Hi, schools and university labs keep asking us for a four-wheel metal robot chassis that's ready to drive, with a flat deck for whatever the students build. The labs run these themselves and their technicians do the repairs, so wheels, motors and battery have to come out with ordinary hand tools. Figure on 600 a year. It should look like a small vehicle, not a test jig.

It carries 2.5 kg on the deck, bolted down with M3 screws wherever the students like. It works indoors on dry floors, does at least 0.5 m/s on a charged battery, turns right round in a 500 mm aisle, climbs 10 mm door strips and clears 35 mm of clutter between its wheels. It gets bumped about, so allow three times the resting load on any wheel and on the deck. I want an hour of mixed driving per charge and a full recharge overnight from the 18 to 24 V adapters the labs already own (5.5 x 2.1 mm plug). Their storage bays take 350 x 300 mm and 170 mm high, and one student should be able to lift it, so under 3.5 kg empty. The courses are written around the HC-SR04 ranging module, looking forward: 45 x 21 mm board, two 16 mm cans 26 mm apart, M2 holes at 41 x 17 mm. The students' computer needs a serial link and about 10 W from us, and a stop on top must kill the drives while that computer stays on.

We're a small sheet-metal shop with two people assembling. Press tools are out at this volume, and only something we use in the thousands can justify a mould.

---

## What the floor asks of each wheel

I allow 3.0 kg for the rover, so it weighs 5.5 kg loaded and, with the payload centred, each wheel carries 5.5 x 9.81 / 4 = 13.5 N. The cases that size the parts are:

- **Bump:** 3 x 13.5 = 40 N up under one wheel.
- **Deck:** 2.5 kg plus the deck's own 0.4 kg at 3 g, or 85 N fore and aft.
- **10 mm strip:** a 110 mm wheel must lift its load about an edge 31.6 mm ahead of the axle. That takes 13.5 x 0.0316 = 0.43 N m and a friction of 0.70.
- **Turning on the spot:** worked out below. This is the hardest duty for the motors.

## Turning round in 500 mm

| Layout | Result | Verdict |
|---|---|---|
| Steered front wheels, 30° lock | 202 / tan 30° = 350 mm to the middle of the rear axle, so a circle of about 1,050 mm over the front tyre | too wide |
| Two driven wheels, two 40 mm castors | a castor needs a push of 1.7 times its load at a 10 mm strip | sticks |
| Four driven wheels, sides run at different speeds | circle of 407 mm over the tyres | chosen |

The price is scrub. With a 202 mm wheelbase and 222 mm track, at a friction of 0.8, each wheel needs at most 0.8 x 13.5 x 202/222 x 0.055 = 0.54 N m. Stretching the wheelbase to 240 mm would fill the storage bay, but raises this to 0.64 N m. I keep 202.

## Four motors in a narrow body

One motor per side with a belt would need 1.08 N m and add belts to replace. One motor per wheel needs no transmission outside its gearbox. I buy a 12 V, 37 mm gear motor with 150:1 spur gears, rated 0.55 N m. The controller's 1.9 A limit gives a peak of 0.9 N m. At 10.8 V it turns at 108 rpm, or 0.62 m/s without load.

The shaft sits 7 mm below the gearbox's middle. This lifts the gearbox to 43.5 mm above the floor, just above the body's lower edge; a central shaft would leave it at 36.5 mm.

Each motor is 69 mm long with its tags, so two fit back to back across the 148.6 mm inside width. The second cannot slide in lengthwise: 79.6 mm is left and it needs 96 mm with its shaft. Each shaft hole therefore opens downward in a 7 mm slot.

The wheel hangs directly on the 6 mm shaft. A bump bends it to 40 x 31.7 / 21.2 = 60 MPa at the boss. The gearbox's plain bushes carry this overhang, and their wear is what limits the payload.

## Side walls that want to spread

The body is one folded sheet of 1.2 mm steel, open below. A bump acts 36 mm outside the side wall and puts 1.44 N m into it. If the wall hung only from its top bend, over the gearbox's 37 mm width, that would be 1,440 / (37 x 1.2²/6) = 162 MPa. Soft DC01 may yield at 140.

Thicker sheet would add weight everywhere. Instead, the battery tray is screwed to both walls 25 mm inboard of the axles and closes the body to a box. The moment becomes a pull of about 41 N in the tray. I expect about 70 MPa to remain in the wall, still to be tested.

## Wheels made in thousands

At 2,400 a year the wheel is the one item that earns moulds. An ABS rim is moulded over an aluminium bush, because a set screw would strip plastic. The tyre is not glued: eight beads on the rim sit in pockets in its bore. At peak torque their ends carry 0.9 / 0.051 = 18 N over 8 x 3.9 mm², or 0.6 MPa.

## Deck and ranger

The deck stands on six 50 mm brass posts. Under 85 N each post bends by 14.2 x 25 = 354 N mm, about 22 MPa if both ends stay clamped. The payload at 3 g, 74 N in mid-deck, stresses a 100 mm strip between the post rows to about 132 MPa, its seven holes deducted. That is close under the 140 at which soft DC01 may yield.

Seventy-two M3 holes, 14.15 mm apart lengthwise and 10.7 mm across, and four cross slots take the payload. Twice that pitch would keep the strip at 112 MPa but leave only 25 holes; 10 mm lengthwise would take it to 153. One row is left out on the left, over the clips that hold the deck's leads. The front edge folds down 27.5 mm to hold the ranger, which costs the deck only an 11 mm deep window over its pins.

## Power, stop and leads

A 3S pack of 3.5 Ah cells, good for 10 A, holds 3 x 3.6 V x 3.5 Ah = 37.8 Wh. Cells of 2.6 Ah would hold 28.1 Wh and run rover and computer together for only 48 minutes. One board carries the fuse, charger, four motor bridges and controller. The main switch is on the body. The deck's rocker is wired after it and cuts only the motor supply, so the computer stays on. Drives and payload draw about 9.3 A at most, under the 10 A fuse.

The board hangs under the body's top. The deck's three plugs and the computer's six-pin header come up through a port, which leaves the grommets free for students' leads. Each kind of circuit has its own kind of plug. There is a charging socket on the deck and another on the body, for use with the deck off.

## Pieces

| Piece | Material | Process | What it asks of the shape |
|---|---|---|---|
| Body, deck | steel DC01, 1.2 mm | laser, brake, powder coat | four bends each, relieved corners; close openings cut larger for the coat |
| Tray, battery strap | galvanised DX51D, 1.2 mm | laser, brake, tumble | no burrs near leads or pack |
| Trim strips, 2 | acrylic, 2 mm | laser | flat |
| Rims, 4 | ABS | injection moulding | 1° draft |
| Tyres, 4 | natural rubber | compression moulding | bore stretches off the core |
| Hub bushes, 4 | aluminium 6061-T6 | turning | stepped bore |
| Battery pad | foam | cut from sheet | flat |
| Controller board | FR4, 1.6 mm | etched, soldered | off-centre screws, fits one way |

Motors, posts, switches, sockets, ranger, battery, plugs and fasteners are bought.

## Building and repairing it

The standoffs are pressed into the body before coating. Then come switch, socket, trim, posts, motors and board. The tray goes in from below with its battery strapped down, then the deck, then the wheels. The battery is plugged in last, through a hatch in the tray.

- **Wheel:** one set screw, reached with a long key in the gap beside the body.
- **Battery:** pull the plug through the hatch, then undo four tray screws and two strap screws. A driver reaches the tray screws between the spokes.
- **Motor:** wheel and tray off, unplug, six screws. Spare motors are supplied with leads and plug on, so the labs needn't solder.

## Check against the brief

| Target | Verdict |
|---|---|
| 350 x 300 x 170 mm | met: 312 x 262 x 143 |
| Under 3.5 kg | met: estimated at 2.7 kg, and about 3.0 with every piece counted |
| 500 mm aisle | to be tested: 407 mm with the load centred, but more with it near one end, since the rover then pivots nearer that end |
| 35 mm clearance | met: 40.7 mm, under the strap's screw tips |
| 10 mm strips | to be tested: 0.43 of 0.55 N m with the load centred, but 0.84 with it over a slot's outer end, for which the 0.9 peak must serve; needs a friction of 0.70 |
| 2.5 kg payload | missed off centre: turning takes 0.54 of 0.55 N m with the load centred, but a wheel near a load over a slot's outer end carries 26.6 N and needs up to 0.8 x 26.6 x 202/222 x 0.055 = 1.06, past the 0.9 peak. The gear motor must be rated for that at the same speed and within the controller's 1.9 A, as the 10 A fuse leaves no room for more. It may be heavier but hardly longer, with 148.6 - 2 x 69 = 10.6 mm between the tags of two motors; turning and gearbox bush life to be tested |
| 0.5 m/s | 0.62 without load; loaded speed to be tested |
| Three times the resting load | to be tested with the payload centred, deck and wall first; missed off centre: at a slot's end the payload brings a wheel to 3 x 26.6 = 80 N, which would double the wall's 70 MPa to the 140 of yield, so the wall must be stiffened |
| One hour | to be tested: 37.8 / 25 W = 1.51 h of driving, but 37.8 / 35 W = 1.08 h with the computer drawing 10 W throughout, too close to count on before the 25 W is tested |
| Overnight charge | met: 3.5 / 0.83 A = 4.2 h plus the taper, from 18 to 24 V at 0.7 A through a 5.5 x 2.1 mm socket |
| 10 W and serial link | met: 1.5 A, 13.5 W even at 9 V |
| Stop, ranger | met: the deck's rocker breaks only the motor supply, and the computer's branches off before it; the nose has 17 mm openings 26 mm apart and M2 holes at 41 x 17 mm |
| M3 mounting anywhere | missed in part: only at the 72 holes and along the four slots; other patterns need an adapter plate, as many more holes in a row would take mid-deck past 140 MPa. The plate isn't drawn yet; the labs must be asked whether the grid will do without it |
| Looks like a small vehicle | to be tested with the labs; a trim strip with lamp holes gives each end a face |
| Hand-tool repair | met: a 2 mm key and a cross-head driver free wheels, motors and battery; spare motors come with leads and plug on |
| Flat deck | met between the posts: 137 x 125 mm is free of screw heads and grommets; a larger base needs spacers |
| 600 a year, two assemblers, no press tools | tooling met: sheet is cut and folded, and only rims and tyres, 2,400 a year each, are moulded; assembly has yet to be timed |

Weak spots: on a floor with a friction of 1, turning takes up to 0.68 N m with the load centred and 26.6 x 202/222 x 0.055 = 1.33 with it over a slot's outer end. The controller stops the drive if the first lasts; the second is past the 0.9 peak, so the rover may not turn at all. The stronger motor will cure only the first; the second stays open until each motor gives 1.33 N m within 1.9 A, or a shorter wheelbase is worked out. The main switch lies under the deck, a 74 mm reach from the side. There are no brakes, encoders or seals.

Open points, not yet in the model that follows:

- **Stronger gear motor:** holds up the release, since its mounting may change.
- **Stiffer side walls at the gearboxes:** for bumps with the payload at a slot's end.
- **Adapter plate:** for other hole patterns, unless the labs can do with the grid.

design.py (build123d, millimetres) builds the pieces and their assembly, and ends with product, the parts list, where each made piece names the folder of its shop programs. Its other words: bodies: what moves as one, the first standing still; joins: how the copies of a body hold; joints: a tree, each at 0 in the pose drawn; holds_by: the pair that keeps a setting, or hand, or load; flexible: thin and springy; rolls: how it runs on the floor; cables: drawn only; order: each copy with the way it comes from, and how far; show: about six seconds of the product at work; along: threaded on before the wire is fixed; carries: the load of its use; yearly: how many are made in a year; spec: the ratings, loads, sizes and flows of such a product; drives: what moves each axis; tools: tool points with their payload. Part 1 of 2:

FILE: design.py
"""Four-wheel skid-steer rover: folded steel body and deck, four gear motors, moulded wheels."""
import math

from build123d import *

# +x is forward, +y is left, the floor is z = 0.

# ---- Axes
WHEELBASE = 202
TRACK = 222
WHEEL_D = 110
WHEEL_W = 40
AXLE_Z = WHEEL_D / 2
WHEEL_IN = (TRACK - WHEEL_W) / 2  # from the middle plane to a wheel's inner face

# ---- Sheet
SHEET = 1.2
BEND = 1.2  # inside radius of every bend
COAT = 0.06  # powder on body and deck; close openings are cut this much larger all round
RELIEF = 0.6  # a bend stops this short of the corner
M3_CLEAR = 3.4
M2_CLEAR = 2.4
SLOT_W = 3

# ---- Body; depths count down from its top face
BODY_L = 250
BODY_W = 151
BODY_TOP = 85.5
SIDE_DEPTH = 43
END_DEPTH = 38
END_CHAMFER = 6
CHIN_W = 61  # the lower edge of each end steps down in the middle
CHIN_DROP = 4
GRILLE_L = 61
GRILLE_PITCH = 7
GRILLE_DEPTH = 26.5  # of the middle slot
WRAP_X = (43.5, 57)  # slots over the long bends
WRAP_TOP = 12  # their reach into the top
WRAP_SIDE = 13  # and down the side
BODY_ROCKER_X = 60.5
BODY_SOCKET_X = -61.5
SHAFT_HOLE = 14  # takes the gearbox's boss, or the neck of a centre-shaft motor
SHAFT_SLOT = 7  # lets the shaft in from below
PORT = (57, 13)  # opening under the deck, for the deck's plugs and the host's
PORT_Y = 27
PORT_CORNER = 2

# ---- Trim strip
TRIM_L = 143
TRIM_T = 2
TRIM_DEPTH = 5.5  # of its top edge, under the body's top
TRIM_H = 16
TRIM_WAIST_H = 10.5
TRIM_WAIST_L = 70
TRIM_CORNER = 2
TRIM_SCREW_Y = 24.3
TRIM_SCREW_DROP = 5
LAMP_D = 9
LAMP_Y = (47, 61.5)

# ---- Posts and deck
POST_L = 50
POST_PITCH = 75
POST_SPAN = 131
STANDOFF_AF = 5.5
DECK_L = 245
DECK_W = 147
DECK_TOP = BODY_TOP + POST_L + SHEET
DECK_DEPTH = 8
DECK_TAB = 1.8  # the side edges run on past their bends
GRID_D = M3_CLEAR  # grid and slots pass M3 screws after coating
GRID_PITCH = (14.15, 10.7)
GRID_COUNT = 9
DECK_SLOT_L = 41.5
DECK_SLOT_PITCH = (209.5, 81.5)
DECK_ROCKER_X = 87.5
DECK_SOCKET_X = -84.5
NOSE_DEPTH = 27.5
NOSE_W = 48  # at its lower edge
WINDOW_W = 30
WINDOW_BACK = (11, 17)  # reach into the top, and width there
WINDOW_FRONT = ((15, 4.8), (7, 7.2), (4, 11.5))  # half width and depth of its corners in the nose

# ---- Grommets, rockers and sockets
GROMMET_PITCH = (151, 77.5)
GROMMET_D = 14
GROMMET_HOLE = 10
GROMMET_BORE = 6
GROMMET_HEAD = 2.5
GROMMET_STEP = 2.2  # height of its other, stepped head
ROCKER_RIM = (21, 15, 2)
ROCKER_CUT = (19.2, 13)  # KCD1 cut-out
ROCKER_DEPTH = 12.5
ROCKER_TAB = (0.8, 4.8, 7.5)
ROCKER_TAB_X = (0, 7)
ROCKER_PIVOT = 1
ROCKER_THROW = 20
SOCKET_FLANGE = 14
SOCKET_NECK = 12  # M12 x 1, for a 5.5 x 2.1 barrel plug
SOCKET_FLATS = 11
SOCKET_L = 14
SOCKET_PIN_X = -1.7
SOCKET_TAG = (2.2, 0.4, 4.5)
SOCKET_TAG_Y = (-4, 0, 4)  # sleeve, centre pin and the unused switch
SOCKET_NUT = (14, 4.3)

# ---- Ultrasonic sensor, HC-SR04
SENSOR_DEPTH = 16.5  # of its middle, under the deck's top
SENSOR_BOARD = (45, 21, 1.6)
SENSOR_SCREWS = (41, 17)
SENSOR_HOLE = 2.2
SENSOR_WASHER = 0.3
CAN_D = 16
CAN_L = 12.3
CAN_PITCH = 26
CAN_MOUTH = 12.5
CRYSTAL = (10, 3.8, 3.5)
CRYSTAL_DROP = 7.2
PIN_PITCH = 2.54
PIN_RISE = 8.7  # of the pin row, over the sensor's middle
PIN_BACK = 5.5
PIN_L = 6.4  # trimmed, so that the sensor slides in under the deck

# ---- Gear motor, side shaft
GEARBOX_D = 37
GEARBOX_L = 26
MOTOR_D = 28.5
MOTOR_L = 38
SHAFT_OFFSET = 7
SHAFT_D = 6
SHAFT_FLAT = 5.5
SHAFT_L = 27
BOSS_D = 12
BOSS_H = 5
MOTOR_PCD = 31
MOTOR_THREAD = 4  # screws enter 3 at most, to miss the gears
MOTOR_TAG = (3, 0.5, 5)
MOTOR_TAG_PITCH = 18
MOTOR_FACE = BODY_W / 2 - SHEET

# ---- Rim; heights count from its inner face
RIM_D = 100
RIM_WALL = 3
DRAFT = 1  # on barrel, hub and spokes
WEB_LOW = 16.5
WEB_HIGH = 19.2  # the mould parts here
RING_D = 77
SPOKES = 8
SPOKE_W = 8
BLADE_T = 2.4
BLADE_TIP = 34
RIB_TIP = 5.5
RIB_ROOT = 14
ROOT_R = 1.5  # at the roots of ring, hub and blades
HUB_D = 18
HUB_OUT = 3  # stands out of the inner face
DOME_D = 25
DOME_TOP = 23.4
BORE_D = 6.1  # for a 6 mm shaft
BEAD_H = 1.5  # square beads round the middle of the seat lock the tyre sideways and carry the drive
BEAD_W = 2.6
BEAD_ANGLE = 37  # length of each; there is one over each spoke
BEAD_CHAMFER = 0.3

# ---- Hub bush, moulded into the rim
COLLAR_L = 8
SPIGOT_D = 12
SPIGOT_L = 23.5
BUSH_CHAMFER = 0.5
BUSH_FILLET = 0.4  # the turning tool's nose
SET_SCREW = (4, 6)
BORE_DEPTH = MOTOR_FACE + SHAFT_L - (WHEEL_IN - HUB_OUT - COLLAR_L)  # the shaft's end stops on its floor, with the collar clear of the gearbox
PILOT_D = 4  # runs on from there

# ---- Tyre
TREAD_DEPTH = 3
GROOVES = 19
GROOVE_ANGLE = 9.2  # width
GROOVE_SWEEP = 11  # from the middle rib to the shoulder
GROOVE_START = (-1, 6.4)  # inner and outer row
MIDDLE_RIB = 5
TYRE_STRETCH = 0.5  # the bore and its pockets are moulded so much under the rim, a side: 1 %
POCKET_PLAY = (0.2, 1)  # of a pocket round its bead: across, and in degrees along

# ---- Tray and battery
TRAY_L = 164  # its ends also clear the 38 mm gearbox of a centre-shaft motor
TRAY_W = BODY_W - 2 * SHEET - 0.2  # between the coated side walls
TRAY_Z = BODY_TOP - SIDE_DEPTH  # its underside
TRAY_SIDE = 24  # height of the flanges that tie the side walls together
TRAY_LIP = 7  # and of those at its ends
TRAY_TAB = 2.5  # the side flanges run on past their bends, and centre the tray between the gearboxes
TRAY_SCREW_X = 76  # beside the gearboxes, behind the wheels
TRAY_SCREW_H = 7.5
TRAY_CORNER = 4
TRAY_VENT = (100, 6)
TRAY_VENT_PITCH = 12
TRAY_VENT_Y = 42
HATCH = (44, 24)  # opening under the fuse and the battery's plug
HATCH_AT = (29, 3)
CLINCH_HOLE = 4.2
BATTERY = (69, 56, 19)
BATTERY_Y = -41
BATTERY_PLAY = 1.5
PAD = (60, 20, 6)
PAD_SQUEEZE = 2
STRAP_L = 100
STRAP_W = 20
STRAP_SPAN = BATTERY[0] + BATTERY_PLAY
STRAP_EAR = 18  # depth of the ears that keep the pack sideways
STRAP_H = BATTERY[2] + PAD[2] - PAD_SQUEEZE
STRAP_SCREWS = 89

# ---- Controller board: it hangs under the body's top with its parts downward, so its own y runs to the right
BOARD = (104, 76, 1.6)
BOARD_Y = 30
BOARD_CORNER = 3
BOARD_SCREWS = [(x, y) for x in (-36, 36) for y in (-32, 15)]  # off centre, so that it fits one way only
BOARD_STANDOFF = 6
BOARD_Z = BODY_TOP - BOARD_STANDOFF  # its back
MOTOR_HEADER_X = 47
LEFT_ROW, RIGHT_ROW, PORT_ROW = -20, -3, BOARD_Y - PORT_Y
# JST's series: pitch, hole, and height with the plug on
VH, XH, PH = (3.96, 1.7, 16.5), (2.5, 0.95, 9.8), (2, 0.75, 8)
# Each circuit has a plug of its own kind. Headers: series, ways, x, y, turn
HEADERS = {
    "battery": (VH, 3, 38, 31, 0),  # the thermistor lies between the poles
    "main": (VH, 2, 16, 19, 0),
    "stop": (VH, 2, 22.5, PORT_ROW, 0),
    "body socket": (PH, 2, -47, 26, 270),
    "deck socket": (PH, 2, -23.5, PORT_ROW, 0),
    "front left": (XH, 2, MOTOR_HEADER_X, LEFT_ROW, 90),
    "front right": (XH, 2, MOTOR_HEADER_X, RIGHT_ROW, 90),
    "rear right": (XH, 2, -MOTOR_HEADER_X, RIGHT_ROW, 90),
    "rear left": (XH, 2, -MOTOR_HEADER_X, LEFT_ROW, 90),
    "sensor": (XH, 4, 9.25, PORT_ROW, 0),
    "host": (XH, 6, -8.75, PORT_ROW, 0),
}
IN_PORT = ("stop", "deck socket", "sensor", "host")  # these stand on the board's back, and look up through the body

# ---- Leads and what holds them
POWER_WIRE, MOTOR_WIRE, CHARGE_WIRE, SIGNAL_WIRE = 1.8, 1.4, 1.2, 0.9  # 0.75, 0.34, 0.22 and 0.09 mm2
BEND_RATIO = 3.3  # a lead's bend radius, in its diameters
TIE = (2.5, 1)  # the strap's width and thickness
TIE_HEAD = (3.6, 5, 4.7)
MOTOR_TIE_Y = 33
CLIP = (12, 12, 1)  # its base
CLIP_GAP = 2.4
CLIP_X, CLIP_Y = 3 * GRID_PITCH[0], 3 * GRID_PITCH[1]  # on the row that the deck's grid leaves out
LOCK_WASHER = (5.9, 0.8)

UP = (Align.CENTER, Align.CENTER, Align.MIN)
DOWN = (Align.CENTER, Align.CENTER, Align.MAX)
SLOPE = math.tan(math.radians(DRAFT))


def row(pitch, count):
    return [(i - (count - 1) / 2) * pitch for i in range(count)]


def corners(pitch):
    return [(x, y) for x in row(pitch[0], 2) for y in row(pitch[1], 2)]


def symmetric(half):
    """An outline from the points of its right half."""
    return [*half, *[(-u, v) for u, v in reversed(half)]]


POSTS = [(x, y) for x in row(POST_PITCH, 3) for y in row(POST_SPAN, 2)]
MOTOR_HOLES = [(MOTOR_PCD / 2 * math.cos(math.radians(a)), SHAFT_OFFSET + MOTOR_PCD / 2 * math.sin(math.radians(a))) for a in range(0, 360, 60)]
BOARD_HOLES = [(x, BOARD_Y - y) for x, y in BOARD_SCREWS]
STRAP_HOLES = [(x, BATTERY_Y) for x in row(STRAP_SCREWS, 2)]


# ---------------------------------------------------------------- sheet pieces
def flange(wall, reach, width):
    """A bend and its wall, hanging from a top face at z = 0, with its outside at x = reach."""
    outer = BEND + SHEET
    with BuildPart() as folded:
        with BuildSketch(Plane.XZ):
            with Locations((reach - outer, -outer)):
                Circle(outer)
                Circle(BEND, mode=Mode.SUBTRACT)
                Rectangle(outer, outer, align=Align.MIN, mode=Mode.INTERSECT)
        extrude(amount=width / 2, both=True)
        with BuildSketch(Plane.YZ.offset(reach)):
            add(wall)
        extrude(amount=-SHEET)
    return folded.part


def flat_panel(length, width):
    """The flat between four bends, with its corner reliefs."""
    with BuildSketch() as panel:
        Rectangle(length, width - 2 * RELIEF)
        Rectangle(length - 2 * RELIEF, width)
        fillet(panel.vertices().sort_by_distance((0, 0))[:4], 0.5)
    return panel.sketch


def top_panel(length, width, rocker_x, socket_x):
    """A top, with the openings that body and deck share."""
    with BuildSketch() as panel:
        add(flat_panel(length, width))
        with Locations(*POSTS):
            Circle(M3_CLEAR / 2, mode=Mode.SUBTRACT)
        with Locations(*corners(GROMMET_PITCH)):
            Circle(GROMMET_HOLE / 2 + COAT, mode=Mode.SUBTRACT)
        with Locations((rocker_x, 0)):
            Rectangle(*[size + 2 * COAT for size in ROCKER_CUT], rotation=90, mode=Mode.SUBTRACT)
        with BuildSketch(mode=Mode.SUBTRACT):  # two flats keep the socket from turning
            with Locations((socket_x, 0)):
                Circle(SOCKET_NECK / 2 + 0.2)
                Rectangle(SOCKET_FLANGE, SOCKET_FLATS + 0.4, mode=Mode.INTERSECT)
    return panel.sketch


def make_body():
    bend = BEND + SHEET
    side, end = BODY_L / 2 - bend - RELIEF, BODY_W / 2 - bend - RELIEF
    with BuildSketch() as side_wall:
        Polygon(*symmetric([(side - END_CHAMFER, -SIDE_DEPTH), (side, END_CHAMFER - SIDE_DEPTH), (side, -bend)]), align=None)
        for x in row(WHEELBASE, 2):
            with Locations((x, AXLE_Z - BODY_TOP)):
                Circle(SHAFT_HOLE / 2, mode=Mode.SUBTRACT)
                Rectangle(SHAFT_SLOT, SIDE_DEPTH, align=(Align.CENTER, Align.MAX), mode=Mode.SUBTRACT)
                with Locations(*MOTOR_HOLES):
                    Circle(M3_CLEAR / 2, mode=Mode.SUBTRACT)
        with Locations(*[(x, TRAY_SCREW_H - SIDE_DEPTH) for x in (-TRAY_SCREW_X, TRAY_SCREW_X)]):
            Circle(M3_CLEAR / 2, mode=Mode.SUBTRACT)
    with BuildSketch() as end_wall:
        Polygon(*symmetric([(CHIN_W / 2, -END_DEPTH - CHIN_DROP), (CHIN_W / 2 + CHIN_DROP, -END_DEPTH), (end - END_CHAMFER, -END_DEPTH),
                            (end, END_CHAMFER - END_DEPTH), (end, -bend)]), align=None)
        with Locations(*[(0, z - GRILLE_DEPTH) for z in row(GRILLE_PITCH, 3)]):
            SlotOverall(GRILLE_L, SLOT_W, mode=Mode.SUBTRACT)
        with Locations(*[(y, -TRIM_DEPTH - TRIM_SCREW_DROP) for y in (-TRIM_SCREW_Y, TRIM_SCREW_Y)]):
            Circle(M3_CLEAR / 2, mode=Mode.SUBTRACT)
    wraps = [way * x for x in WRAP_X for way in (-1, 1)]
    with BuildPart() as body:
        extrude(top_panel(BODY_L - 2 * bend, BODY_W - 2 * bend, BODY_ROCKER_X, BODY_SOCKET_X), amount=SHEET, dir=(0, 0, -1))
        with PolarLocations(0, 2):
            add(flange(end_wall.sketch, BODY_L / 2, 2 * end))
        with PolarLocations(0, 2, start_angle=90):
            add(flange(side_wall.sketch, BODY_W / 2, 2 * side))
        with BuildSketch():  # the slots over the long bends: their part in the top
            with Locations(*[(x, y) for x in wraps for y in row(BODY_W, 2)]):
                SlotOverall(2 * WRAP_TOP, SLOT_W, rotation=90)
            with Locations((0, PORT_Y)):
                RectangleRounded(*PORT, PORT_CORNER)
            with Locations(*BOARD_HOLES):
                Circle(CLINCH_HOLE / 2)
        extrude(amount=-bend, mode=Mode.SUBTRACT)
        for way in (-1, 1):  # and in the sides
            with BuildSketch(Plane.XZ.offset(way * BODY_W / 2)):
                with Locations(*[(x, 0) for x in wraps]):
                    SlotOverall(2 * WRAP_SIDE, SLOT_W, rotation=90)
            extrude(amount=bend, both=True, mode=Mode.SUBTRACT)
    return body.part


def make_deck():
    bend = BEND + SHEET
    side, end = DECK_L / 2 - bend - RELIEF, DECK_W / 2 - bend - RELIEF
    with BuildSketch() as side_edge:
        with Locations((0, -bend)):
            Rectangle(2 * (side + DECK_TAB), DECK_DEPTH - bend, align=(Align.CENTER, Align.MAX))
    with BuildSketch() as rear_edge:
        with Locations((0, -bend)):
            Rectangle(2 * end, DECK_DEPTH - bend, align=(Align.CENTER, Align.MAX))
    with BuildSketch() as nose:
        Polygon(*symmetric([(NOSE_W / 2, -NOSE_DEPTH), (end, -bend)]), align=None)
        Polygon(*symmetric([*[(y, -depth) for y, depth in reversed(WINDOW_FRONT)], (WINDOW_W / 2, 0)]), align=None, mode=Mode.SUBTRACT)
        with Locations((0, -SENSOR_DEPTH)):
            with GridLocations(CAN_PITCH, 0, 2, 1):
                Circle(CAN_D / 2 + 0.5, mode=Mode.SUBTRACT)
            with Locations(*corners(SENSOR_SCREWS)):
                Circle(M2_CLEAR / 2, mode=Mode.SUBTRACT)
            with Locations((0, -CRYSTAL_DROP)):
                SlotOverall(CRYSTAL[0] + 0.7, CRYSTAL[1] + 0.7, mode=Mode.SUBTRACT)
    with BuildPart() as deck:
        extrude(top_panel(DECK_L - 2 * bend, DECK_W - 2 * bend, DECK_ROCKER_X, DECK_SOCKET_X), amount=SHEET, dir=(0, 0, -1))
        add(flange(nose.sketch, DECK_L / 2, 2 * end))
        add(flange(rear_edge.sketch, DECK_L / 2, 2 * end), rotation=(0, 0, 180))
        with PolarLocations(0, 2, start_angle=90):
            add(flange(side_edge.sketch, DECK_W / 2, 2 * side))
        with BuildSketch():
            # No holes over the cable clips and the leads between them
            with Locations(*[(x, y) for x in row(GRID_PITCH[0], GRID_COUNT) for y in row(GRID_PITCH[1], GRID_COUNT) if abs(y - CLIP_Y) > GRID_D]):
                Circle(GRID_D / 2)
            with Locations(*corners(DECK_SLOT_PITCH)):
                SlotOverall(DECK_SLOT_L, GRID_D, rotation=90)
            with Locations((DECK_L / 2, 0)):  # the window over the sensor's pins runs through the bend
                Polygon(*symmetric([(WINDOW_W / 2, 0), (WINDOW_W / 2, bend + 1), (WINDOW_BACK[1] / 2, WINDOW_BACK[0])]), align=None, rotation=90)
        extrude(amount=-bend, mode=Mode.SUBTRACT)
    return deck.part


def make_trim_strip():
    step = TRIM_H - TRIM_WAIST_H
    with BuildPart() as trim:
        with BuildSketch() as outline:
            Polygon(*symmetric([(TRIM_WAIST_L / 2, -TRIM_WAIST_H), (TRIM_WAIST_L / 2 + step, -TRIM_H), (TRIM_L / 2, -TRIM_H), (TRIM_L / 2, 0)]), align=None)
            ends = outline.vertices().group_by(Axis.X)
            fillet(ends[0] + ends[-1], TRIM_CORNER)
            with Locations(*[(way * y, -TRIM_H / 2) for y in LAMP_Y for way in (-1, 1)]):
                Circle(LAMP_D / 2, mode=Mode.SUBTRACT)
            with Locations((-TRIM_SCREW_Y, -TRIM_SCREW_DROP), (TRIM_SCREW_Y, -TRIM_SCREW_DROP)):
                Circle(M3_CLEAR / 2, mode=Mode.SUBTRACT)
        extrude(amount=TRIM_T)
    return trim.part


def make_tray():
    """Carries the battery, covers the board, and closes the body to a box between the motors."""
    bend = BEND + SHEET
    side, end = TRAY_L - 2 * (bend + RELIEF), TRAY_W - 2 * (bend + RELIEF)
    with BuildSketch() as side_flange:
        with Locations((0, -bend)):
            Rectangle(side + 2 * TRAY_TAB, TRAY_SIDE - bend, align=(Align.CENTER, Align.MAX))
        fillet(side_flange.vertices().group_by(Axis.Y)[0], TRAY_CORNER)
        with Locations((-TRAY_SCREW_X, -TRAY_SCREW_H), (TRAY_SCREW_X, -TRAY_SCREW_H)):
            Circle(CLINCH_HOLE / 2, mode=Mode.SUBTRACT)
    with BuildSketch() as lip:
        with Locations((0, -bend)):
            Rectangle(end, TRAY_LIP - bend, align=(Align.CENTER, Align.MAX))
        fillet(lip.vertices().group_by(Axis.Y)[0], TRAY_CORNER / 2)
    with BuildPart() as tray:
        with BuildSketch():
            add(flat_panel(TRAY_L - 2 * bend, TRAY_W - 2 * bend))
            with Locations(*STRAP_HOLES):
                Circle(CLINCH_HOLE / 2, mode=Mode.SUBTRACT)
            with Locations(*[(0, TRAY_VENT_Y + y) for y in row(TRAY_VENT_PITCH, 3)]):  # air to the board
                SlotOverall(*TRAY_VENT, mode=Mode.SUBTRACT)
            with Locations(HATCH_AT):
                RectangleRounded(*HATCH, TRAY_CORNER, mode=Mode.SUBTRACT)
        extrude(amount=SHEET)
        with PolarLocations(0, 2):
            add(flange(lip.sketch, TRAY_L / 2, end), rotation=(180, 0, 0))
        with PolarLocations(0, 2, start_angle=90):
            add(flange(side_flange.sketch, TRAY_W / 2, side), rotation=(180, 0, 0))
    return tray.part


def make_battery_strap():
    inner, outer = STRAP_SPAN / 2, STRAP_SPAN / 2 + SHEET
    bend, reach = BEND + SHEET, (BATTERY[1] + BATTERY_PLAY) / 2 + SHEET
    with BuildSketch() as ear:
        with Locations((0, -bend)):
            Rectangle(STRAP_W, STRAP_EAR - bend, align=(Align.CENTER, Align.MAX))
        fillet(ear.vertices().group_by(Axis.Y)[0], 2)
    with BuildPart() as strap:
        with BuildSketch(Plane.XZ) as section:
            Polygon(*symmetric([(inner, STRAP_H), (inner, 0), (STRAP_L / 2, 0), (STRAP_L / 2, SHEET), (outer, SHEET), (outer, STRAP_H + SHEET)]), align=None)
            levels = section.vertices().filter_by(lambda v: abs(v.X) < outer + 1).group_by(Axis.Y)
            fillet(levels[1] + levels[2], BEND)
            levels = section.vertices().filter_by(lambda v: abs(v.X) < outer + 1).group_by(Axis.Y)
            fillet(levels[0] + levels[-1].filter_by(lambda v: abs(v.X) > inner), BEND + SHEET)
        extrude(amount=STRAP_W / 2, both=True)
        with Locations((0, 0, STRAP_H + SHEET)):
            Box(STRAP_W, 2 * (reach - bend), SHEET, align=DOWN)
            with PolarLocations(0, 2, start_angle=90):
                add(flange(ear.sketch, reach, STRAP_W))
        upright = strap.edges().filter_by(Axis.Z)
        fillet(upright.group_by(lambda e: round(abs(e.center().X), 3))[-1] + upright.sort_by_distance((0, 0, STRAP_H))[:4], 2)
        with GridLocations(STRAP_SCREWS, 0, 2, 1):
            Hole(M3_CLEAR / 2)
    return strap.part


def make_battery_pad():
    with BuildPart() as pad:
        with BuildSketch():
            RectangleRounded(PAD[0], PAD[1], 2)
        extrude(amount=PAD[2])
    return pad.part


# ---------------------------------------------------------------- wheel
def tyre_seat(under=0):
    """The rim's outside, or the tyre's bore under it, from the inner face to the outer one: drafted both ways from the beads."""
    edge, low = RIM_D / 2 - under, (WHEEL_W - BEAD_W) / 2
    return [(edge, 0), (edge + low * SLOPE, low), (edge + low * SLOPE, WHEEL_W - low), (edge, WHEEL_W)]


def bead(under=0, play=(0, 0)):
    """One bead of the rim, or its pocket in the tyre, about +x."""
    crest, angle = tyre_seat(under)[1][0], BEAD_ANGLE + play[1]
    with BuildPart() as ridge:
        with BuildSketch(Plane.XZ) as section:
            with Locations((crest, WHEEL_W / 2)):
                Rectangle(2 * BEAD_H, BEAD_W + play[0])
            chamfer(section.vertices().group_by(Axis.X)[-1], BEAD_CHAMFER)
        revolve(axis=Axis.Z, revolution_arc=angle)
    return ridge.part.rotate(Axis.Z, -angle / 2)


def spoke():
    """A flat bar with a tall blade outside and a low rib inside, along x."""
    root, tip = HUB_D / 2 - 1, RIM_D / 2 - RIM_WALL / 2
    with BuildPart() as arm:
        with BuildSketch(Plane.YZ.offset(root - 1)) as section:
            Polygon(*symmetric([(BLADE_T / 2 - WEB_LOW * SLOPE, 0), (BLADE_T / 2, WEB_LOW), (SPOKE_W / 2 - 0.1, WEB_LOW), (SPOKE_W / 2, WEB_HIGH),
                                (BLADE_T / 2, WEB_HIGH), (BLADE_T / 2 - (WHEEL_W - WEB_HIGH) * SLOPE, WHEEL_W)]), align=None)
            fillet(section.vertices().filter_by(lambda v: abs(abs(v.X) - BLADE_T / 2) < 0.01), ROOT_R)
        extrude(amount=tip)
        with BuildSketch(Plane.XZ):
            Polygon((root, RIB_ROOT), (tip, RIB_TIP), (tip, BLADE_TIP + 0.6), (DOME_D / 2 - 1, WEB_HIGH + 0.5), (root, WEB_HIGH + 0.5), align=None)
        extrude(amount=SPOKE_W, both=True, mode=Mode.INTERSECT)
    return arm.part


def make_rim():
    inside, floor = RIM_D / 2 - RIM_WALL, SPIGOT_L - HUB_OUT
    hub_root = HUB_D / 2 + (WEB_LOW + HUB_OUT) * SLOPE
    with BuildPart() as rim:
        with BuildSketch(Plane.XZ) as barrel:
            Polygon(*tyre_seat(), (inside, WHEEL_W), (inside - (WHEEL_W - WEB_HIGH) * SLOPE, WEB_HIGH), (RING_D / 2, WEB_HIGH),
                    (RING_D / 2 + 0.1, WEB_LOW), (inside - WEB_LOW * SLOPE, WEB_LOW), (inside, 0), align=None)
            fillet(barrel.vertices().filter_by(lambda v: RING_D / 2 + 1 < v.X < inside - 0.1), ROOT_R)
        revolve(axis=Axis.Z)
        with BuildSketch(Plane.XZ) as hub:
            with BuildLine():
                Polyline((BORE_D / 2 + 0.05, DOME_TOP), (BORE_D / 2, floor), (SPIGOT_D / 2 - BUSH_CHAMFER, floor), (SPIGOT_D / 2, floor - BUSH_CHAMFER), (SPIGOT_D / 2, -HUB_OUT),
                         (HUB_D / 2, -HUB_OUT), (hub_root, WEB_LOW + 0.5), (DOME_D / 2 - 0.1, WEB_LOW + 0.5), (DOME_D / 2, WEB_HIGH))
                RadiusArc((DOME_D / 2, WEB_HIGH), (BORE_D / 2 + 0.05, DOME_TOP), -0.8 * DOME_D)
            make_face()
            fillet(hub.vertices().sort_by_distance((hub_root, WEB_LOW))[0], ROOT_R)
            fillet(hub.vertices().sort_by_distance((SPIGOT_D / 2, -HUB_OUT))[0], BUSH_FILLET)
        revolve(axis=Axis.Z)
        with PolarLocations(0, SPOKES):
            add(spoke())
            add(bead())
    return rim.part


def groove(start, way):
    """One tread groove, from the middle rib out to the shoulder that lies that way."""
    middle = start + (GROOVE_ANGLE + GROOVE_SWEEP) / 2
    across = lambda angle: WHEEL_D / 2 * math.sin(math.radians(start + angle - middle))
    rib, shoulder = (WHEEL_W + way * MIDDLE_RIB) / 2, (1 + way) * WHEEL_W / 2
    with BuildPart() as cutter:
        with BuildSketch(Plane.YZ.offset(RIM_D / 2 - RIM_WALL)):
            Polygon(*[(across(0), rib), (across(GROOVE_ANGLE), rib), (across(GROOVE_ANGLE + GROOVE_SWEEP), shoulder), (across(GROOVE_SWEEP), shoulder)][::way], align=None)
        extrude(amount=WHEEL_D / 4)
    return cutter.part.rotate(Axis.Z, middle)


def make_tyre():
    base = WHEEL_D / 2 - TREAD_DEPTH
    with BuildPart() as tyre:
        Cylinder(WHEEL_D / 2, WHEEL_W, align=UP)
        with PolarLocations(0, GROOVES):
            for start, way in zip(GROOVE_START, (-1, 1)):
                add(groove(start, way), mode=Mode.SUBTRACT)
        Cylinder(base, WHEEL_W, align=UP)
        with BuildSketch(Plane.XZ):
            Polygon((0, 0), *tyre_seat(TYRE_STRETCH), (0, WHEEL_W), align=None)
        revolve(axis=Axis.Z, mode=Mode.SUBTRACT)
        chamfer(tyre.edges().filter_by(GeomType.CIRCLE).sort_by(SortBy.RADIUS)[:2], TYRE_STRETCH)
        with PolarLocations(0, SPOKES):
            add(bead(TYRE_STRETCH, POCKET_PLAY), mode=Mode.SUBTRACT)
    return tyre.part


def make_hub_bush():
    """The collar lies below z = 0, the knurled spigot above."""
    with BuildPart() as bush:
        Cylinder(HUB_D / 2, COLLAR_L, align=DOWN)
        Cylinder(SPIGOT_D / 2, SPIGOT_L, align=UP)
        fillet(bush.edges().filter_by(GeomType.CIRCLE).group_by(Axis.Z)[1].sort_by(SortBy.RADIUS)[0], BUSH_FILLET)
        Hole(PILOT_D / 2)
        with Locations((0, 0, -COLLAR_L)):
            Cylinder(BORE_D / 2, BORE_DEPTH, align=UP, mode=Mode.SUBTRACT)
        rings = bush.edges().filter_by(GeomType.CIRCLE).group_by(Axis.Z)
        chamfer(rings[0] + rings[-1].sort_by(SortBy.RADIUS)[-1:], BUSH_CHAMFER)
        with BuildSketch(Plane.XZ):
            with Locations((0, -COLLAR_L / 2)):
                Circle(SET_SCREW[0] / 2)
        extrude(amount=-HUB_D, mode=Mode.SUBTRACT)
    return bush.part


# ---------------------------------------------------------------- controller board and connectors
def header_pins(name):
    """Where a header's pins lie on the board, pin 1 first."""
    (pitch, _, _), ways, x, y, turn = HEADERS[name]
    return [(x + along * math.cos(math.radians(turn)), y + along * math.sin(math.radians(turn))) for along in row(pitch, ways)]


def make_controller_board():
    with BuildPart() as board:
        with BuildSketch():
            RectangleRounded(BOARD[0], BOARD[1], BOARD_CORNER)
            with Locations(*BOARD_SCREWS):
                Circle(1.6, mode=Mode.SUBTRACT)
            for name, ((_, hole, _), *_) in HEADERS.items():
                with Locations(*header_pins(name)):
                    Circle(hole / 2, mode=Mode.SUBTRACT)
        extrude(amount=BOARD[2])
    return board.part


def vh_header(ways):
    pitch = VH[0]
    with BuildPart() as header:
        with Locations((0, -1.4)):
            Box(ways * pitch, 6.8, 3.2, align=UP)
        with Locations((0, 2.8)):
            Box(ways * pitch - 2.4, 1.6, 9.4, align=UP)  # the lock wall keys the plug
        with Locations(*[(x, 0, -3.7) for x in row(pitch, ways)]):
            Cylinder(0.57, 14.6, align=UP)
    return header.part


def vh_plug(ways):
    pitch, _, mated = VH
    with BuildPart() as plug:
        with Locations((0, -1.2, 3.2)):
            Box(ways * pitch, 6.3, mated - 3.2, align=UP)
        with Locations((0, 3.2, 9.6)):
            Box(4, 2.8, 3, align=UP)  # latch
        with Locations((0, 4.15, 5.5)):
            Box(4, 0.9, 10, align=UP)
        with Locations(*[(x, 0, 0) for x in row(pitch, ways)]):
            Cylinder(0.57, 11.5, align=UP, mode=Mode.SUBTRACT)
    return plug.part


def make_power_header():  # JST B2P-VH
    return vh_header(2)


def make_power_plug():  # JST VHR-2N
    return vh_plug(2)


def make_battery_header():  # JST B3P-VH
    return vh_header(3)


def make_battery_plug():  # JST VHR-3N
    return vh_plug(3)


def make_charge_header():  # JST B2B-PH-K
    with BuildPart() as header:
        with Locations((0, -0.55)):
            Box(5.9, 4.5, 6, align=UP)
        with Locations((0, -0.55, 1.2)):
            Box(4.9, 3.5, 6, align=UP, mode=Mode.SUBTRACT)
        with Locations((0, 1.5, 2)):
            Box(1.4, 1, 6, align=UP, mode=Mode.SUBTRACT)  # key way
        with Locations(*[(x, 0, -3.4) for x in row(PH[0], 2)]):
            Cylinder(0.25, 8.6, align=UP)
    return header.part


def make_charge_plug():  # JST PHR-2
    pitch, _, mated = PH
    with BuildPart() as plug:
        with Locations((0, -0.55, 1.2)):
            Box(4.8, 3.4, mated - 1.2, align=UP)
        with Locations((0, -0.55, mated)):
            Box(5.8, 4.5, 1, align=DOWN)  # grip
        with Locations((0, 1.4, 2.5)):
            Box(1.1, 0.6, 5, align=UP)  # key
        with Locations(*[(x, 0, 0) for x in row(pitch, 2)]):
            Cylinder(0.25, 6, align=UP, mode=Mode.SUBTRACT)
    return plug.part


def xh_header(ways):
    pitch = XH[0]
    length = (ways - 1) * pitch
    with BuildPart() as header:
        with Locations((0, -0.5)):
            Box(length + 4.9, 5.75, 7, align=UP)
        with Locations((0, -0.5, 2)):
            Box(length + 3.3, 4.2, 7, align=UP, mode=Mode.SUBTRACT)
        with Locations(*[(x, 2, 3) for x in row(length, 2)]):
            Box(1.2, 2, 7, align=UP, mode=Mode.SUBTRACT)  # key ways
        with Locations(*[(x, 0, -3.4) for x in row(pitch, ways)]):
            Cylinder(0.32, 9.6, align=UP)
    return header.part


def xh_plug(ways):
    pitch, _, mated = XH
    length = (ways - 1) * pitch
    with BuildPart() as plug:
        with Locations((0, -0.5, 2)):
            Box(length + 3.2, 4.1, mated - 2, align=UP)
        with Locations((0, -0.5, mated)):
            Box(length + 4.8, 4.1, 1, align=DOWN)  # grip
        with Locations(*[(x, 1.8, 3.5) for x in row(length, 2)]):
            Box(0.9, 0.8, 5, align=UP)  # keys
        with Locations(*[(x, 0, 0) for x in row(pitch, ways)]):
            Cylinder(0.32, 7, align=UP, mode=Mode.SUBTRACT)
    return plug.part


def make_small_header():  # JST B2B-XH-A
    return xh_header(2)


def make_small_plug():  # JST XHP-2
    return xh_plug(2)


def make_sensor_header():  # JST B4B-XH-A
    return xh_header(4)


def make_sensor_plug():  # JST XHP-4
    return xh_plug(4)


def make_host_header():  # JST B6B-XH-A
    return xh_header(6)


# ---------------------------------------------------------------- bought units
def make_gear_motor():
    """The gearbox's face lies on z = 0, its shaft on the z axis, its middle toward +y."""
    back = -GEARBOX_L - MOTOR_L
    with BuildPart() as motor:
        with Locations((0, SHAFT_OFFSET)):
            Cylinder(GEARBOX_D / 2, MOTOR_THREAD, align=DOWN)  # front plate
            Cylinder(GEARBOX_D / 2 - 0.3, GEARBOX_L, align=DOWN)
            Cylinder(MOTOR_D / 2, -back, align=DOWN)
        fillet(motor.edges().filter_by(GeomType.CIRCLE).group_by(Axis.Z)[0], 1.5)
        with Locations((0, SHAFT_OFFSET, back)):
            Cylinder(5, 2.5, align=DOWN)  # rear bearing
            with GridLocations(0, MOTOR_TAG_PITCH, 1, 2):
                Box(*MOTOR_TAG, align=DOWN)
        Cylinder(BOSS_D / 2, BOSS_H, align=UP)  # holds the front bush
        with Locations((0, 0, BOSS_H)):
            Cylinder(SHAFT_D / 2 + 0.03, BOSS_H + GEARBOX_L - 4, align=DOWN, mode=Mode.SUBTRACT)
        with Locations(*MOTOR_HOLES):
            Cylinder(1.5, MOTOR_THREAD, align=DOWN, mode=Mode.SUBTRACT)
    return motor.part


def make_motor_shaft():
    with BuildPart() as shaft:
        with Locations((0, 0, SHAFT_L)):
            Cylinder(SHAFT_D / 2, SHAFT_L + GEARBOX_L - 4.1, align=DOWN)
        chamfer(shaft.edges().group_by(Axis.Z)[-1], 0.5)
        with Locations((0, SHAFT_FLAT - SHAFT_D / 2, BOSS_H + 1.5)):
            Box(SHAFT_D, SHAFT_D, SHAFT_L, align=(Align.CENTER, Align.MIN, Align.MIN), mode=Mode.SUBTRACT)
    return shaft.part


def make_suppression_capacitor():
    with BuildPart() as capacitor:
        Cylinder(1.1, 4, rotation=(90, 0, 0))
        fillet(capacitor.edges().filter_by(GeomType.CIRCLE), 0.6)
        Cylinder(0.25, MOTOR_TAG_PITCH - MOTOR_TAG[1], rotation=(90, 0, 0))
    return capacitor.part


def make_battery():  # three 18650 cells side by side in a sleeve
    with BuildPart() as pack:
        with BuildSketch(Plane.YZ):
            with Locations((0, BATTERY[2] / 2)):
                SlotOverall(BATTERY[1], BATTERY[2])
        extrude(amount=BATTERY[0] / 2, both=True)
        fillet(pack.faces().filter_by(Axis.X).edges(), 1)
    return pack.part


def make_grommet():
    """The round head lies above z = 0, the stepped one below the sheet."""
    bore, neck, rim = GROMMET_BORE / 2, GROMMET_HOLE / 2, GROMMET_D / 2
    with BuildPart() as grommet:
        with BuildSketch(Plane.XZ) as section:
            Polygon((bore, GROMMET_HEAD), (bore, -SHEET - GROMMET_STEP), (rim - 1.3, -SHEET - GROMMET_STEP), (rim - 1.3, -SHEET - 1.4), (rim, -SHEET - 1.4), (rim, -SHEET),
                    (neck, -SHEET), (neck, 0), (rim, 0), (rim, GROMMET_HEAD), align=None)
            outer = section.vertices().group_by(Axis.X)[-1].sort_by(Axis.Y)
            fillet(outer[-1], 2)
            fillet(section.vertices().group_by(Axis.X)[-1].sort_by(Axis.Y)[0], 0.8)
        revolve(axis=Axis.Z)
    return grommet.part


def make_switch_housing():
    length, width = ROCKER_CUT
    with BuildPart() as housing:
        Box(*ROCKER_RIM, align=UP)
        fillet(housing.edges().filter_by(Axis.Z), 0.6)
        chamfer(housing.faces().sort_by(Axis.Z)[-1].edges(), 0.3)
        Box(length - 0.3, width - 0.3, ROCKER_DEPTH, align=DOWN)
        with BuildSketch(Plane.XZ):  # snap wedges
            end = length / 2 - 0.2
            Polygon((end, -0.8), (end, -8), (end + 0.75, -2.3), align=None)
            mirror(about=Plane.YZ)
        extrude(amount=3, both=True)
        with Locations((0, 0, -4.6)):  # well for the rocker
            Box(length - 3.6, width - 2.6, 10, align=UP, mode=Mode.SUBTRACT)
        with Locations((0, 0, ROCKER_PIVOT)):
            Cylinder(0.65, width - 0.8, rotation=(90, 0, 0), mode=Mode.SUBTRACT)
        with Locations(*[(x, 0, -ROCKER_DEPTH) for x in ROCKER_TAB_X]):
            Box(*ROCKER_TAB, align=DOWN)
    return housing.part


def make_switch_rocker():
    with BuildPart() as rocker:
        with BuildSketch(Plane.XZ):
            Polygon((-7.5, 2.1), (-6.5, -1), (6.5, -1), (7.5, 2.1), (5.3, 6.2), (0, 4.4), align=None)
        extrude(amount=ROCKER_CUT[1] / 2 - 1.5, both=True)
        with Locations((0, 0, ROCKER_PIVOT)):
            Cylinder(0.6, ROCKER_CUT[1] - 0.9, rotation=(90, 0, 0))
    return rocker.part


def make_socket_body():
    with BuildPart() as socket:
        Cylinder(SOCKET_NECK / 2, SOCKET_L, align=DOWN)
        Box(SOCKET_NECK, SOCKET_FLATS, 2 * SOCKET_L, mode=Mode.INTERSECT)
        Cylinder(SOCKET_FLANGE / 2, 2.3, align=UP)
        chamfer(socket.edges().group_by(Axis.Z)[-1], 0.4)
        with Locations((SOCKET_PIN_X, 0, -8)):
            Cylinder(3.1, 12, align=UP, mode=Mode.SUBTRACT)
    return socket.part


def make_socket_contacts():
    with BuildPart() as contacts:
        with Locations((SOCKET_PIN_X, 0, -8)):
            Cylinder(1, 9.5, align=UP)
        fillet(contacts.edges().group_by(Axis.Z)[-1], 0.8)
        with Locations(*[(0, y, -SOCKET_L) for y in SOCKET_TAG_Y]):
            Box(*SOCKET_TAG, align=DOWN)
    return contacts.part


def make_socket_nut():
    return nut(SOCKET_NECK, *SOCKET_NUT)


def make_sensor_board():
    """The sensor looks along +z from its board's front at z = 0; +y is up."""
    with BuildPart() as board:
        Box(*SENSOR_BOARD, align=DOWN)
        with Locations(*corners(SENSOR_SCREWS)):
            Hole(SENSOR_HOLE / 2)
    return board.part


def make_sensor_chips():  # and the strip of its pin row, on the back
    with BuildPart() as chips:
        with Locations((0, 0, -SENSOR_BOARD[2])):
            with GridLocations(14, 0, 3, 1):
                Box(3.9, 8.7, 1.5, align=DOWN)
            with Locations((0, PIN_RISE)):
                Box(4 * PIN_PITCH, PIN_PITCH, PIN_PITCH, align=DOWN)
    return chips.part


def make_sensor_pins():
    behind = SENSOR_BOARD[2] + PIN_PITCH
    with BuildPart() as pins:
        with Locations(*[(x, PIN_RISE) for x in row(PIN_PITCH, 4)]):
            Cylinder(0.45, 0.6, align=UP)  # soldered ends
            with Locations((0, 0, -behind)):
                Box(0.6, 0.6, PIN_BACK - behind + 0.3, align=DOWN)
            with Locations((0, 0, -PIN_BACK)):
                Box(0.6, PIN_L, 0.6, align=(Align.CENTER, Align.MIN, Align.CENTER))
    return pins.part


def make_sensor_can():
    with BuildPart() as can:
        Cylinder(CAN_D / 2, CAN_L, align=UP)
        fillet(can.edges().group_by(Axis.Z)[-1], 0.4)
        with Locations((0, 0, CAN_L)):
            Cylinder(CAN_MOUTH / 2, 1, align=DOWN, mode=Mode.SUBTRACT)
    return can.part


def make_sensor_mesh():
    with BuildPart() as mesh:
        Cylinder(CAN_MOUTH / 2, 0.6, align=UP)
    return mesh.part


def make_sensor_crystal():
    with BuildPart() as crystal:
        with BuildSketch():
            SlotOverall(CRYSTAL[0], CRYSTAL[1])
        extrude(amount=CRYSTAL[2])
        fillet(crystal.edges().group_by(Axis.Z)[-1], 0.5)
    return crystal.part


# ---------------------------------------------------------------- fasteners
def hexagon(across, length):
    with BuildPart() as bar:
        Cylinder(0.59 * across, length, align=UP)
        chamfer(bar.edges().filter_by(GeomType.CIRCLE), 0.08 * across)
        with BuildSketch():
            RegularPolygon(across / 2, 6, major_radius=False, rotation=30)
        extrude(amount=length, mode=Mode.INTERSECT)
    return bar.part


def nut(thread, across, height):
    with BuildPart() as part:
        add(hexagon(across, height))
        Hole(thread / 2)
    return part.part


def make_post():
    with BuildPart() as post:
        add(hexagon(STANDOFF_AF, POST_L))
        with Locations((0, 0, 0), (0, 0, POST_L - 8)):
            Cylinder(1.5, 8, align=UP, mode=Mode.SUBTRACT)
    return post.part


def cheese_screw(thread, length, head_d, head_h, slot):  # ISO 1207
    with BuildPart() as screw:
        Cylinder(head_d / 2, head_h, align=UP)
        fillet(screw.edges().group_by(Axis.Z)[-1], 0.2 * head_h)
        Cylinder(thread / 2, length, align=DOWN)
        with Locations((0, 0, head_h)):
            Box(head_d, slot, 0.45 * head_h, align=DOWN, mode=Mode.SUBTRACT)
    return screw.part


def make_deck_screw():
    return cheese_screw(3, 6, 5.5, 2, 0.8)


def make_sensor_screw():
    return cheese_screw(2, 6, 3.8, 1.3, 0.5)

def pan_screw(length, washer=0):
    """ISO 7045 M3; with a washer, its captive spring washer lies flat under the head."""
    with BuildPart() as screw:
        with Locations((0, 0, washer)):
            Cylinder(2.8, 2.4, align=UP)
            fillet(screw.edges().group_by(Axis.Z)[-1], 1.3)
            Cylinder(1.5, length, align=DOWN)
        if washer:
            Cylinder(LOCK_WASHER[0] / 2, washer, align=UP)
        with Locations((0, 0, washer + 2.4)):
            Box(3, 0.7, 1.5, align=DOWN, mode=Mode.SUBTRACT)
            Box(0.7, 3, 1.5, align=DOWN, mode=Mode.SUBTRACT)
    return screw.part


def make_board_screw():
    return pan_screw(5)


def make_short_screw():
    return pan_screw(5, LOCK_WASHER[1])


def make_long_screw():
    return pan_screw(6, LOCK_WASHER[1])


def make_trim_screw():  # ISO 7380 M3 x 8
    with BuildPart() as screw:
        with BuildSketch(Plane.XZ):
            with BuildLine():
                Polyline((1.2, 1.65), (0, 1.65), (0, -8), (1.5, -8), (1.5, 0), (2.85, 0), (2.85, 0.25))
                RadiusArc((2.85, 0.25), (1.2, 1.65), -3)
            make_face()
        revolve(axis=Axis.Z)
        with BuildSketch(Plane.XY.offset(1.65)):
            RegularPolygon(1, 6, major_radius=False)
        extrude(amount=-1.1, mode=Mode.SUBTRACT)
    return screw.part


def make_set_screw():  # ISO 4026
    with BuildPart() as screw:
        Cylinder(SET_SCREW[0] / 2, SET_SCREW[1], align=DOWN)
        chamfer(screw.edges().group_by(Axis.Z)[0], 0.5)
        with BuildSketch():
            RegularPolygon(1, 6, major_radius=False)
        extrude(amount=-2.3, mode=Mode.SUBTRACT)
    return screw.part


def lock_nut(thread, across, height, overall):  # ISO 10511, with a nylon ring
    with BuildPart() as part:
        add(hexagon(across, height))
        Cylinder(0.47 * across, overall, align=UP)
        chamfer(part.edges().group_by(Axis.Z)[-1], 0.12 * thread)
        Hole(thread / 2)
    return part.part


def make_trim_nut():
    return lock_nut(3, 5.5, 2.4, 4)


def make_sensor_nut():
    return lock_nut(2, 4, 1.6, 2.2)


def make_sensor_washer():
    with BuildPart() as washer:
        Cylinder(2.5, SENSOR_WASHER, align=UP)
        Hole(SENSOR_HOLE / 2)
    return washer.part


def make_clinch_standoff():
    with BuildPart() as standoff:
        Cylinder(CLINCH_HOLE / 2, BOARD_STANDOFF, align=UP)
        Hole(1.5)
    return standoff.part


def make_clinch_nut():
    with BuildPart() as clinch:
        Cylinder(3.15, 1.5, align=UP)
        Cylinder(CLINCH_HOLE / 2, 0.9, align=DOWN)
        Hole(1.5)
    return clinch.part


def make_motor_tie():  # drawn tight round the can and its two leads at +x, with its head at -x and its tail cut off
    can, leads = MOTOR_D / 2, (MOTOR_D + MOTOR_WIRE) / 2
    slant = math.acos((can - MOTOR_WIRE) / leads)
    with BuildSketch() as bundle:
        with BuildLine():
            a, b = [Vector(x + r * math.cos(slant), r * math.sin(slant)) for x, r in ((0, can), (leads, MOTOR_WIRE))]
            Line(a, b)
            ThreePointArc(b, (leads + MOTOR_WIRE, 0), (b.X, -b.Y))
            Line((b.X, -b.Y), (a.X, -a.Y))
            ThreePointArc((a.X, -a.Y), (-can, 0), a)
        make_face()
    with BuildPart() as tie:
        with BuildSketch():
            offset(bundle.face(), TIE[1])
            add(bundle.face(), mode=Mode.SUBTRACT)
        extrude(amount=TIE[0] / 2, both=True)
        with Locations((-can - TIE[1] / 2, 0)):
            Box(*TIE_HEAD, align=(Align.MAX, Align.CENTER, Align.CENTER))
    return tie.part


def make_cable_clip():  # hangs from its sticky face at z = 0
    depth = 2 * CLIP[2] + CLIP_GAP
    with BuildPart() as clip:
        Box(*CLIP, align=DOWN)
        with BuildSketch(Plane.YZ):
            Polygon((-3, -CLIP[2]), (-3, -depth), (4, -depth), (2.5, -CLIP[2] - 0.8), (1.8, CLIP[2] - depth), (-2, CLIP[2] - depth), (-2, -CLIP[2]), align=None)
        extrude(amount=3, both=True)
    return clip.part


# ---------------------------------------------------------------- places
WHEELS = {"front left": (1, 1), "front right": (1, -1), "rear right": (-1, -1), "rear left": (-1, 1)}
FLIP = Rot(180, 0, 0)
# On each axle, z points outward from the middle plane and y up.
AXLES = [Pos(fore * WHEELBASE / 2, 0, AXLE_Z) * Rot(0, 0, 90 + 90 * side) * Rot(90, 0, 0) for fore, side in WHEELS.values()]
FORWARD = Rot(0, 0, 90) * Rot(90, 0, 0)
TRIMS = [Rot(0, 0, turn) * Pos(BODY_L / 2, 0, BODY_TOP - TRIM_DEPTH) * FORWARD for turn in (0, 180)]
TRIM_SCREWS = [trim * Pos(y, -TRIM_SCREW_DROP) for trim in TRIMS for y in (-TRIM_SCREW_Y, TRIM_SCREW_Y)]
ROCKERS = [Pos(BODY_ROCKER_X, 0, BODY_TOP) * Rot(0, 0, -90), Pos(DECK_ROCKER_X, 0, DECK_TOP) * Rot(0, 0, -90)]
SOCKETS = [Pos(BODY_SOCKET_X, 0, BODY_TOP), Pos(DECK_SOCKET_X, 0, DECK_TOP)]
SENSOR_X = DECK_L / 2 - SHEET - SENSOR_WASHER
SENSOR = Pos(SENSOR_X, 0, DECK_TOP - SENSOR_DEPTH) * FORWARD
SENSOR_FIXINGS = [SENSOR * Pos(x, y) for x, y in corners(SENSOR_SCREWS)]
TRAY_TOP = TRAY_Z + SHEET
TRAY_FIXINGS = [Pos(fore * TRAY_SCREW_X, 0, TRAY_Z + TRAY_SCREW_H) * Rot(-90 * side, 0, 0) for fore, side in WHEELS.values()]  # z points outward
MOTOR_BACK = MOTOR_FACE - GEARBOX_L - MOTOR_L
BOARD_PLACE = Pos(0, BOARD_Y, BOARD_Z) * FLIP
SWITCH_LEADS, SOCKET_LEADS = ("main", "stop"), ("body socket", "deck socket")


def on_board(name):
    _, _, x, y, turn = HEADERS[name]
    return BOARD_PLACE * Pos(x, y) * Rot(0, 0, turn) * (FLIP if name in IN_PORT else Pos(0, 0, BOARD[2]))


if __name__ == "__main__":
    rim, tyre, bush, motor, shaft = make_rim(), make_tyre(), make_hub_bush(), make_gear_motor(), make_motor_shaft()
    trim, grommet, post = make_trim_strip(), make_grommet(), make_post()
    short_screw, long_screw = make_short_screw(), make_long_screw()
    assembly = Compound(children=[
        Pos(0, 0, BODY_TOP) * make_body(),  # Body-1
        Pos(0, 0, DECK_TOP) * make_deck(),  # Deck-1
        *[place * trim for place in TRIMS],  # Trim strip
        *[place * Pos(0, 0, TRIM_T) * make_trim_screw() for place in TRIM_SCREWS],  # Trim screw
        *[place * Pos(0, 0, -SHEET) * FLIP * make_trim_nut() for place in TRIM_SCREWS],  # Trim nut
        *[Pos(x, y, BODY_TOP) * post for x, y in POSTS],  # Post
        *[Pos(x, y, DECK_TOP) * Rot(0, 0, -45) * make_deck_screw() for x, y in POSTS],  # Deck screw, thread lock
        *[Pos(x, y, BODY_TOP - SHEET) * FLIP * grommet for x, y in corners(GROMMET_PITCH)],  # Grommet
        *[Pos(x, y, DECK_TOP) * grommet for x, y in corners(GROMMET_PITCH)],  # Grommet
        *[place * make_switch_housing() for place in ROCKERS],  # Switch housing
        *[place * make_switch_rocker() for place in ROCKERS],  # Switch rocker
        *[place * make_socket_body() for place in SOCKETS],  # Socket body
        *[place * make_socket_contacts() for place in SOCKETS],  # Socket contacts
        *[place * Pos(0, 0, -SHEET) * FLIP * make_socket_nut() for place in SOCKETS],  # Socket nut
        SENSOR * make_sensor_board(),  # Sensor board-1
        SENSOR * make_sensor_chips(),  # Sensor chips-1
        SENSOR * make_sensor_pins(),  # Sensor pins-1
        SENSOR * Pos(0, -CRYSTAL_DROP) * make_sensor_crystal(),  # Sensor crystal-1
        *[SENSOR * Pos(x, 0) * make_sensor_can() for x in row(CAN_PITCH, 2)],  # Sensor can
        *[SENSOR * Pos(x, 0, CAN_L - 1) * make_sensor_mesh() for x in row(CAN_PITCH, 2)],  # Sensor mesh
        *[place * make_sensor_washer() for place in SENSOR_FIXINGS],  # Sensor washer
        *[place * Pos(0, 0, SENSOR_WASHER + SHEET) * make_sensor_screw() for place in SENSOR_FIXINGS],  # Sensor screw
        *[place * Pos(0, 0, -SENSOR_BOARD[2]) * FLIP * make_sensor_nut() for place in SENSOR_FIXINGS],  # Sensor nut
        *[axle * Pos(0, 0, MOTOR_FACE) * motor for axle in AXLES],  # Gear motor
        *[axle * Pos(0, 0, MOTOR_FACE) * shaft for axle in AXLES],  # Motor shaft
        *[axle * Pos(0, SHAFT_OFFSET, MOTOR_BACK - MOTOR_TAG[2] + 1) * make_suppression_capacitor() for axle in AXLES],  # Suppression capacitor
        *[axle * Pos(x, y, BODY_W / 2) * short_screw for axle in AXLES for x, y in MOTOR_HOLES],  # Motor screw with lock washer
        *[axle * Pos(0, SHAFT_OFFSET, MOTOR_TIE_Y) * Rot(0, 0, 90 - 90 * fore * side) * make_motor_tie() for axle, (fore, side) in zip(AXLES, WHEELS.values())],  # Motor cable tie
        *[axle * Pos(0, 0, WHEEL_IN) * rim for axle in AXLES],  # Rim
        *[axle * Pos(0, 0, WHEEL_IN) * tyre for axle in AXLES],  # Tyre
        *[axle * Pos(0, 0, WHEEL_IN - HUB_OUT) * bush for axle in AXLES],  # Hub bush
        *[axle * Pos(0, SHAFT_FLAT - SHAFT_D / 2 + SET_SCREW[1], WHEEL_IN - HUB_OUT - COLLAR_L / 2) * Rot(-90, 0, 0) * make_set_screw() for axle in AXLES],  # Set screw, nylon lock patch
        *[Pos(x, y, BODY_TOP - SHEET) * FLIP * long_screw for x, y in POSTS],  # Post screw with lock washer
        Pos(0, 0, TRAY_Z) * make_tray(),  # Tray-1
        *[place * Pos(0, 0, BODY_W / 2) * short_screw for place in TRAY_FIXINGS],  # Tray screw with lock washer
        *[Pos(x, y, BODY_TOP) * FLIP * make_clinch_standoff() for x, y in BOARD_HOLES],  # Clinch standoff
        *[Pos(x, y, TRAY_Z) * FLIP * make_clinch_nut() for x, y in STRAP_HOLES],  # Clinch nut
        *[place * Pos(0, 0, TRAY_W / 2 - SHEET) * FLIP * make_clinch_nut() for place in TRAY_FIXINGS],  # Clinch nut
        Pos(0, BATTERY_Y, TRAY_TOP) * make_battery(),  # Battery-1
        Pos(0, BATTERY_Y, TRAY_TOP) * make_battery_strap(),  # Battery strap-1
        Pos(0, BATTERY_Y, TRAY_TOP + STRAP_H - PAD[2]) * make_battery_pad(),  # Battery pad-1
        *[Pos(x, y, TRAY_TOP + SHEET) * short_screw for x, y in STRAP_HOLES],  # Strap screw with lock washer
        BOARD_PLACE * make_controller_board(),  # Controller board-1
        *[BOARD_PLACE * Pos(x, y, BOARD[2]) * make_board_screw() for x, y in BOARD_SCREWS],  # Board screw, thread lock
        on_board("battery") * make_battery_header(),  # Battery header-1
        on_board("battery") * make_battery_plug(),  # Battery plug-1
        *[on_board(name) * make_power_header() for name in SWITCH_LEADS],  # Power header
        *[on_board(name) * make_power_plug() for name in SWITCH_LEADS],  # Power plug
        *[on_board(name) * make_charge_header() for name in SOCKET_LEADS],  # Charge header
        *[on_board(name) * make_charge_plug() for name in SOCKET_LEADS],  # Charge plug
        *[on_board(name) * make_small_header() for name in WHEELS],  # Small header
        *[on_board(name) * make_small_plug() for name in WHEELS],  # Small plug
        on_board("sensor") * make_sensor_header(),  # Sensor header-1
        on_board("sensor") * make_sensor_plug(),  # Sensor plug-1
        on_board("host") * make_host_header(),  # Host header-1
        *[Pos(x, CLIP_Y, DECK_TOP - SHEET) * make_cable_clip() for x in (-CLIP_X, CLIP_X)],  # Cable clip
    ])


# ---------------------------------------------------------------- wiring
BOARD_FACE = BOARD_Z - BOARD[2]
POWER_RUN = BOARD_FACE - VH[2] - 7.5  # under the power plugs
MOTOR_RUN = AXLE_Z + SHAFT_OFFSET
CLIP_RUN = DECK_TOP - SHEET - CLIP[2] - CLIP_GAP / 2
RED, BLACK = "red plastic", "black plastic"


def lead(d, finish, *path):
    """A wire along straight runs between the points, with round bends."""
    points = [Vector(p) for p in path]
    ways = [(b - a).normalized() for a, b in zip(points, points[1:])]
    marks = [(points[0], ways[0])]
    for corner, before, after in zip(points[1:], ways, ways[1:]):
        radius, half = BEND_RATIO * d, math.radians(before.get_angle(after)) / 2
        back, crown = radius * math.tan(half), corner + (after - before).normalized() * radius * (1 / math.cos(half) - 1)
        marks += [(corner - before * back, before), (crown, (before + after).normalized()), (corner + after * back, after)]
    marks.append((points[-1], ways[-1]))
    marks = [mark for i, mark in enumerate(marks) if i in (0, len(marks) - 1) or min((mark[0] - marks[j][0]).length for j in (i - 1, -1)) > 0.3]
    return {"d": d, "finish": finish, "through": [["frame", [round(v, 3) for v in at], [round(v, 3) for v in way]] for at, way in marks]}


def into_plug(name, pin, run):
    """The last two points of a lead: in line with a plug's pin at the height of its run, and on the plug."""
    (x, y), mated = header_pins(name)[pin], HEADERS[name][0][2]
    return (x, BOARD_Y - y, run), (x, BOARD_Y - y, BOARD_Z + mated if name in IN_PORT else BOARD_FACE - mated)


def motor_lead(name, pin, colour):
    """From a tag, along the can under its tie, and round to the plug. Red goes to the upper tag on the left, the lower on the right."""
    fore, side = WHEELS[name]
    up = side * (1 - 2 * pin)
    z = MOTOR_RUN + up * MOTOR_WIRE / 2
    tag = (fore * (WHEELBASE - MOTOR_TAG[0]) / 2, side * (MOTOR_BACK - MOTOR_TAG[2] + 1.5), MOTOR_RUN + up * MOTOR_TAG_PITCH / 2)
    x, turn = fore * (WHEELBASE - MOTOR_D - MOTOR_WIRE) / 2, side * (MOTOR_TIE_Y + 9)
    under, plug = into_plug(name, pin, z)
    way = [(fore * 70, turn, z)] if side > 0 else [(fore * 75, turn, z), (fore * 75, under[1], z)]
    return lead(MOTOR_WIRE, colour, tag, (x, tag[1], z), (x, turn, z), *way, under, plug)


def battery_lead(pin, colour):
    """From the pack's front end, in a loop that lets the plug out through the tray's hatch."""
    under, plug = into_plug("battery", pin, TRAY_TOP + BATTERY[2] / 2)
    x, y, z = 48 + 2.5 * pin, BATTERY_Y + 19 - 2.5 * pin, under[2]
    return lead(POWER_WIRE, colour, (BATTERY[0] / 2, y, z), (x, y, z), (x, y + 9 + 2.5 * pin, z), under, plug)
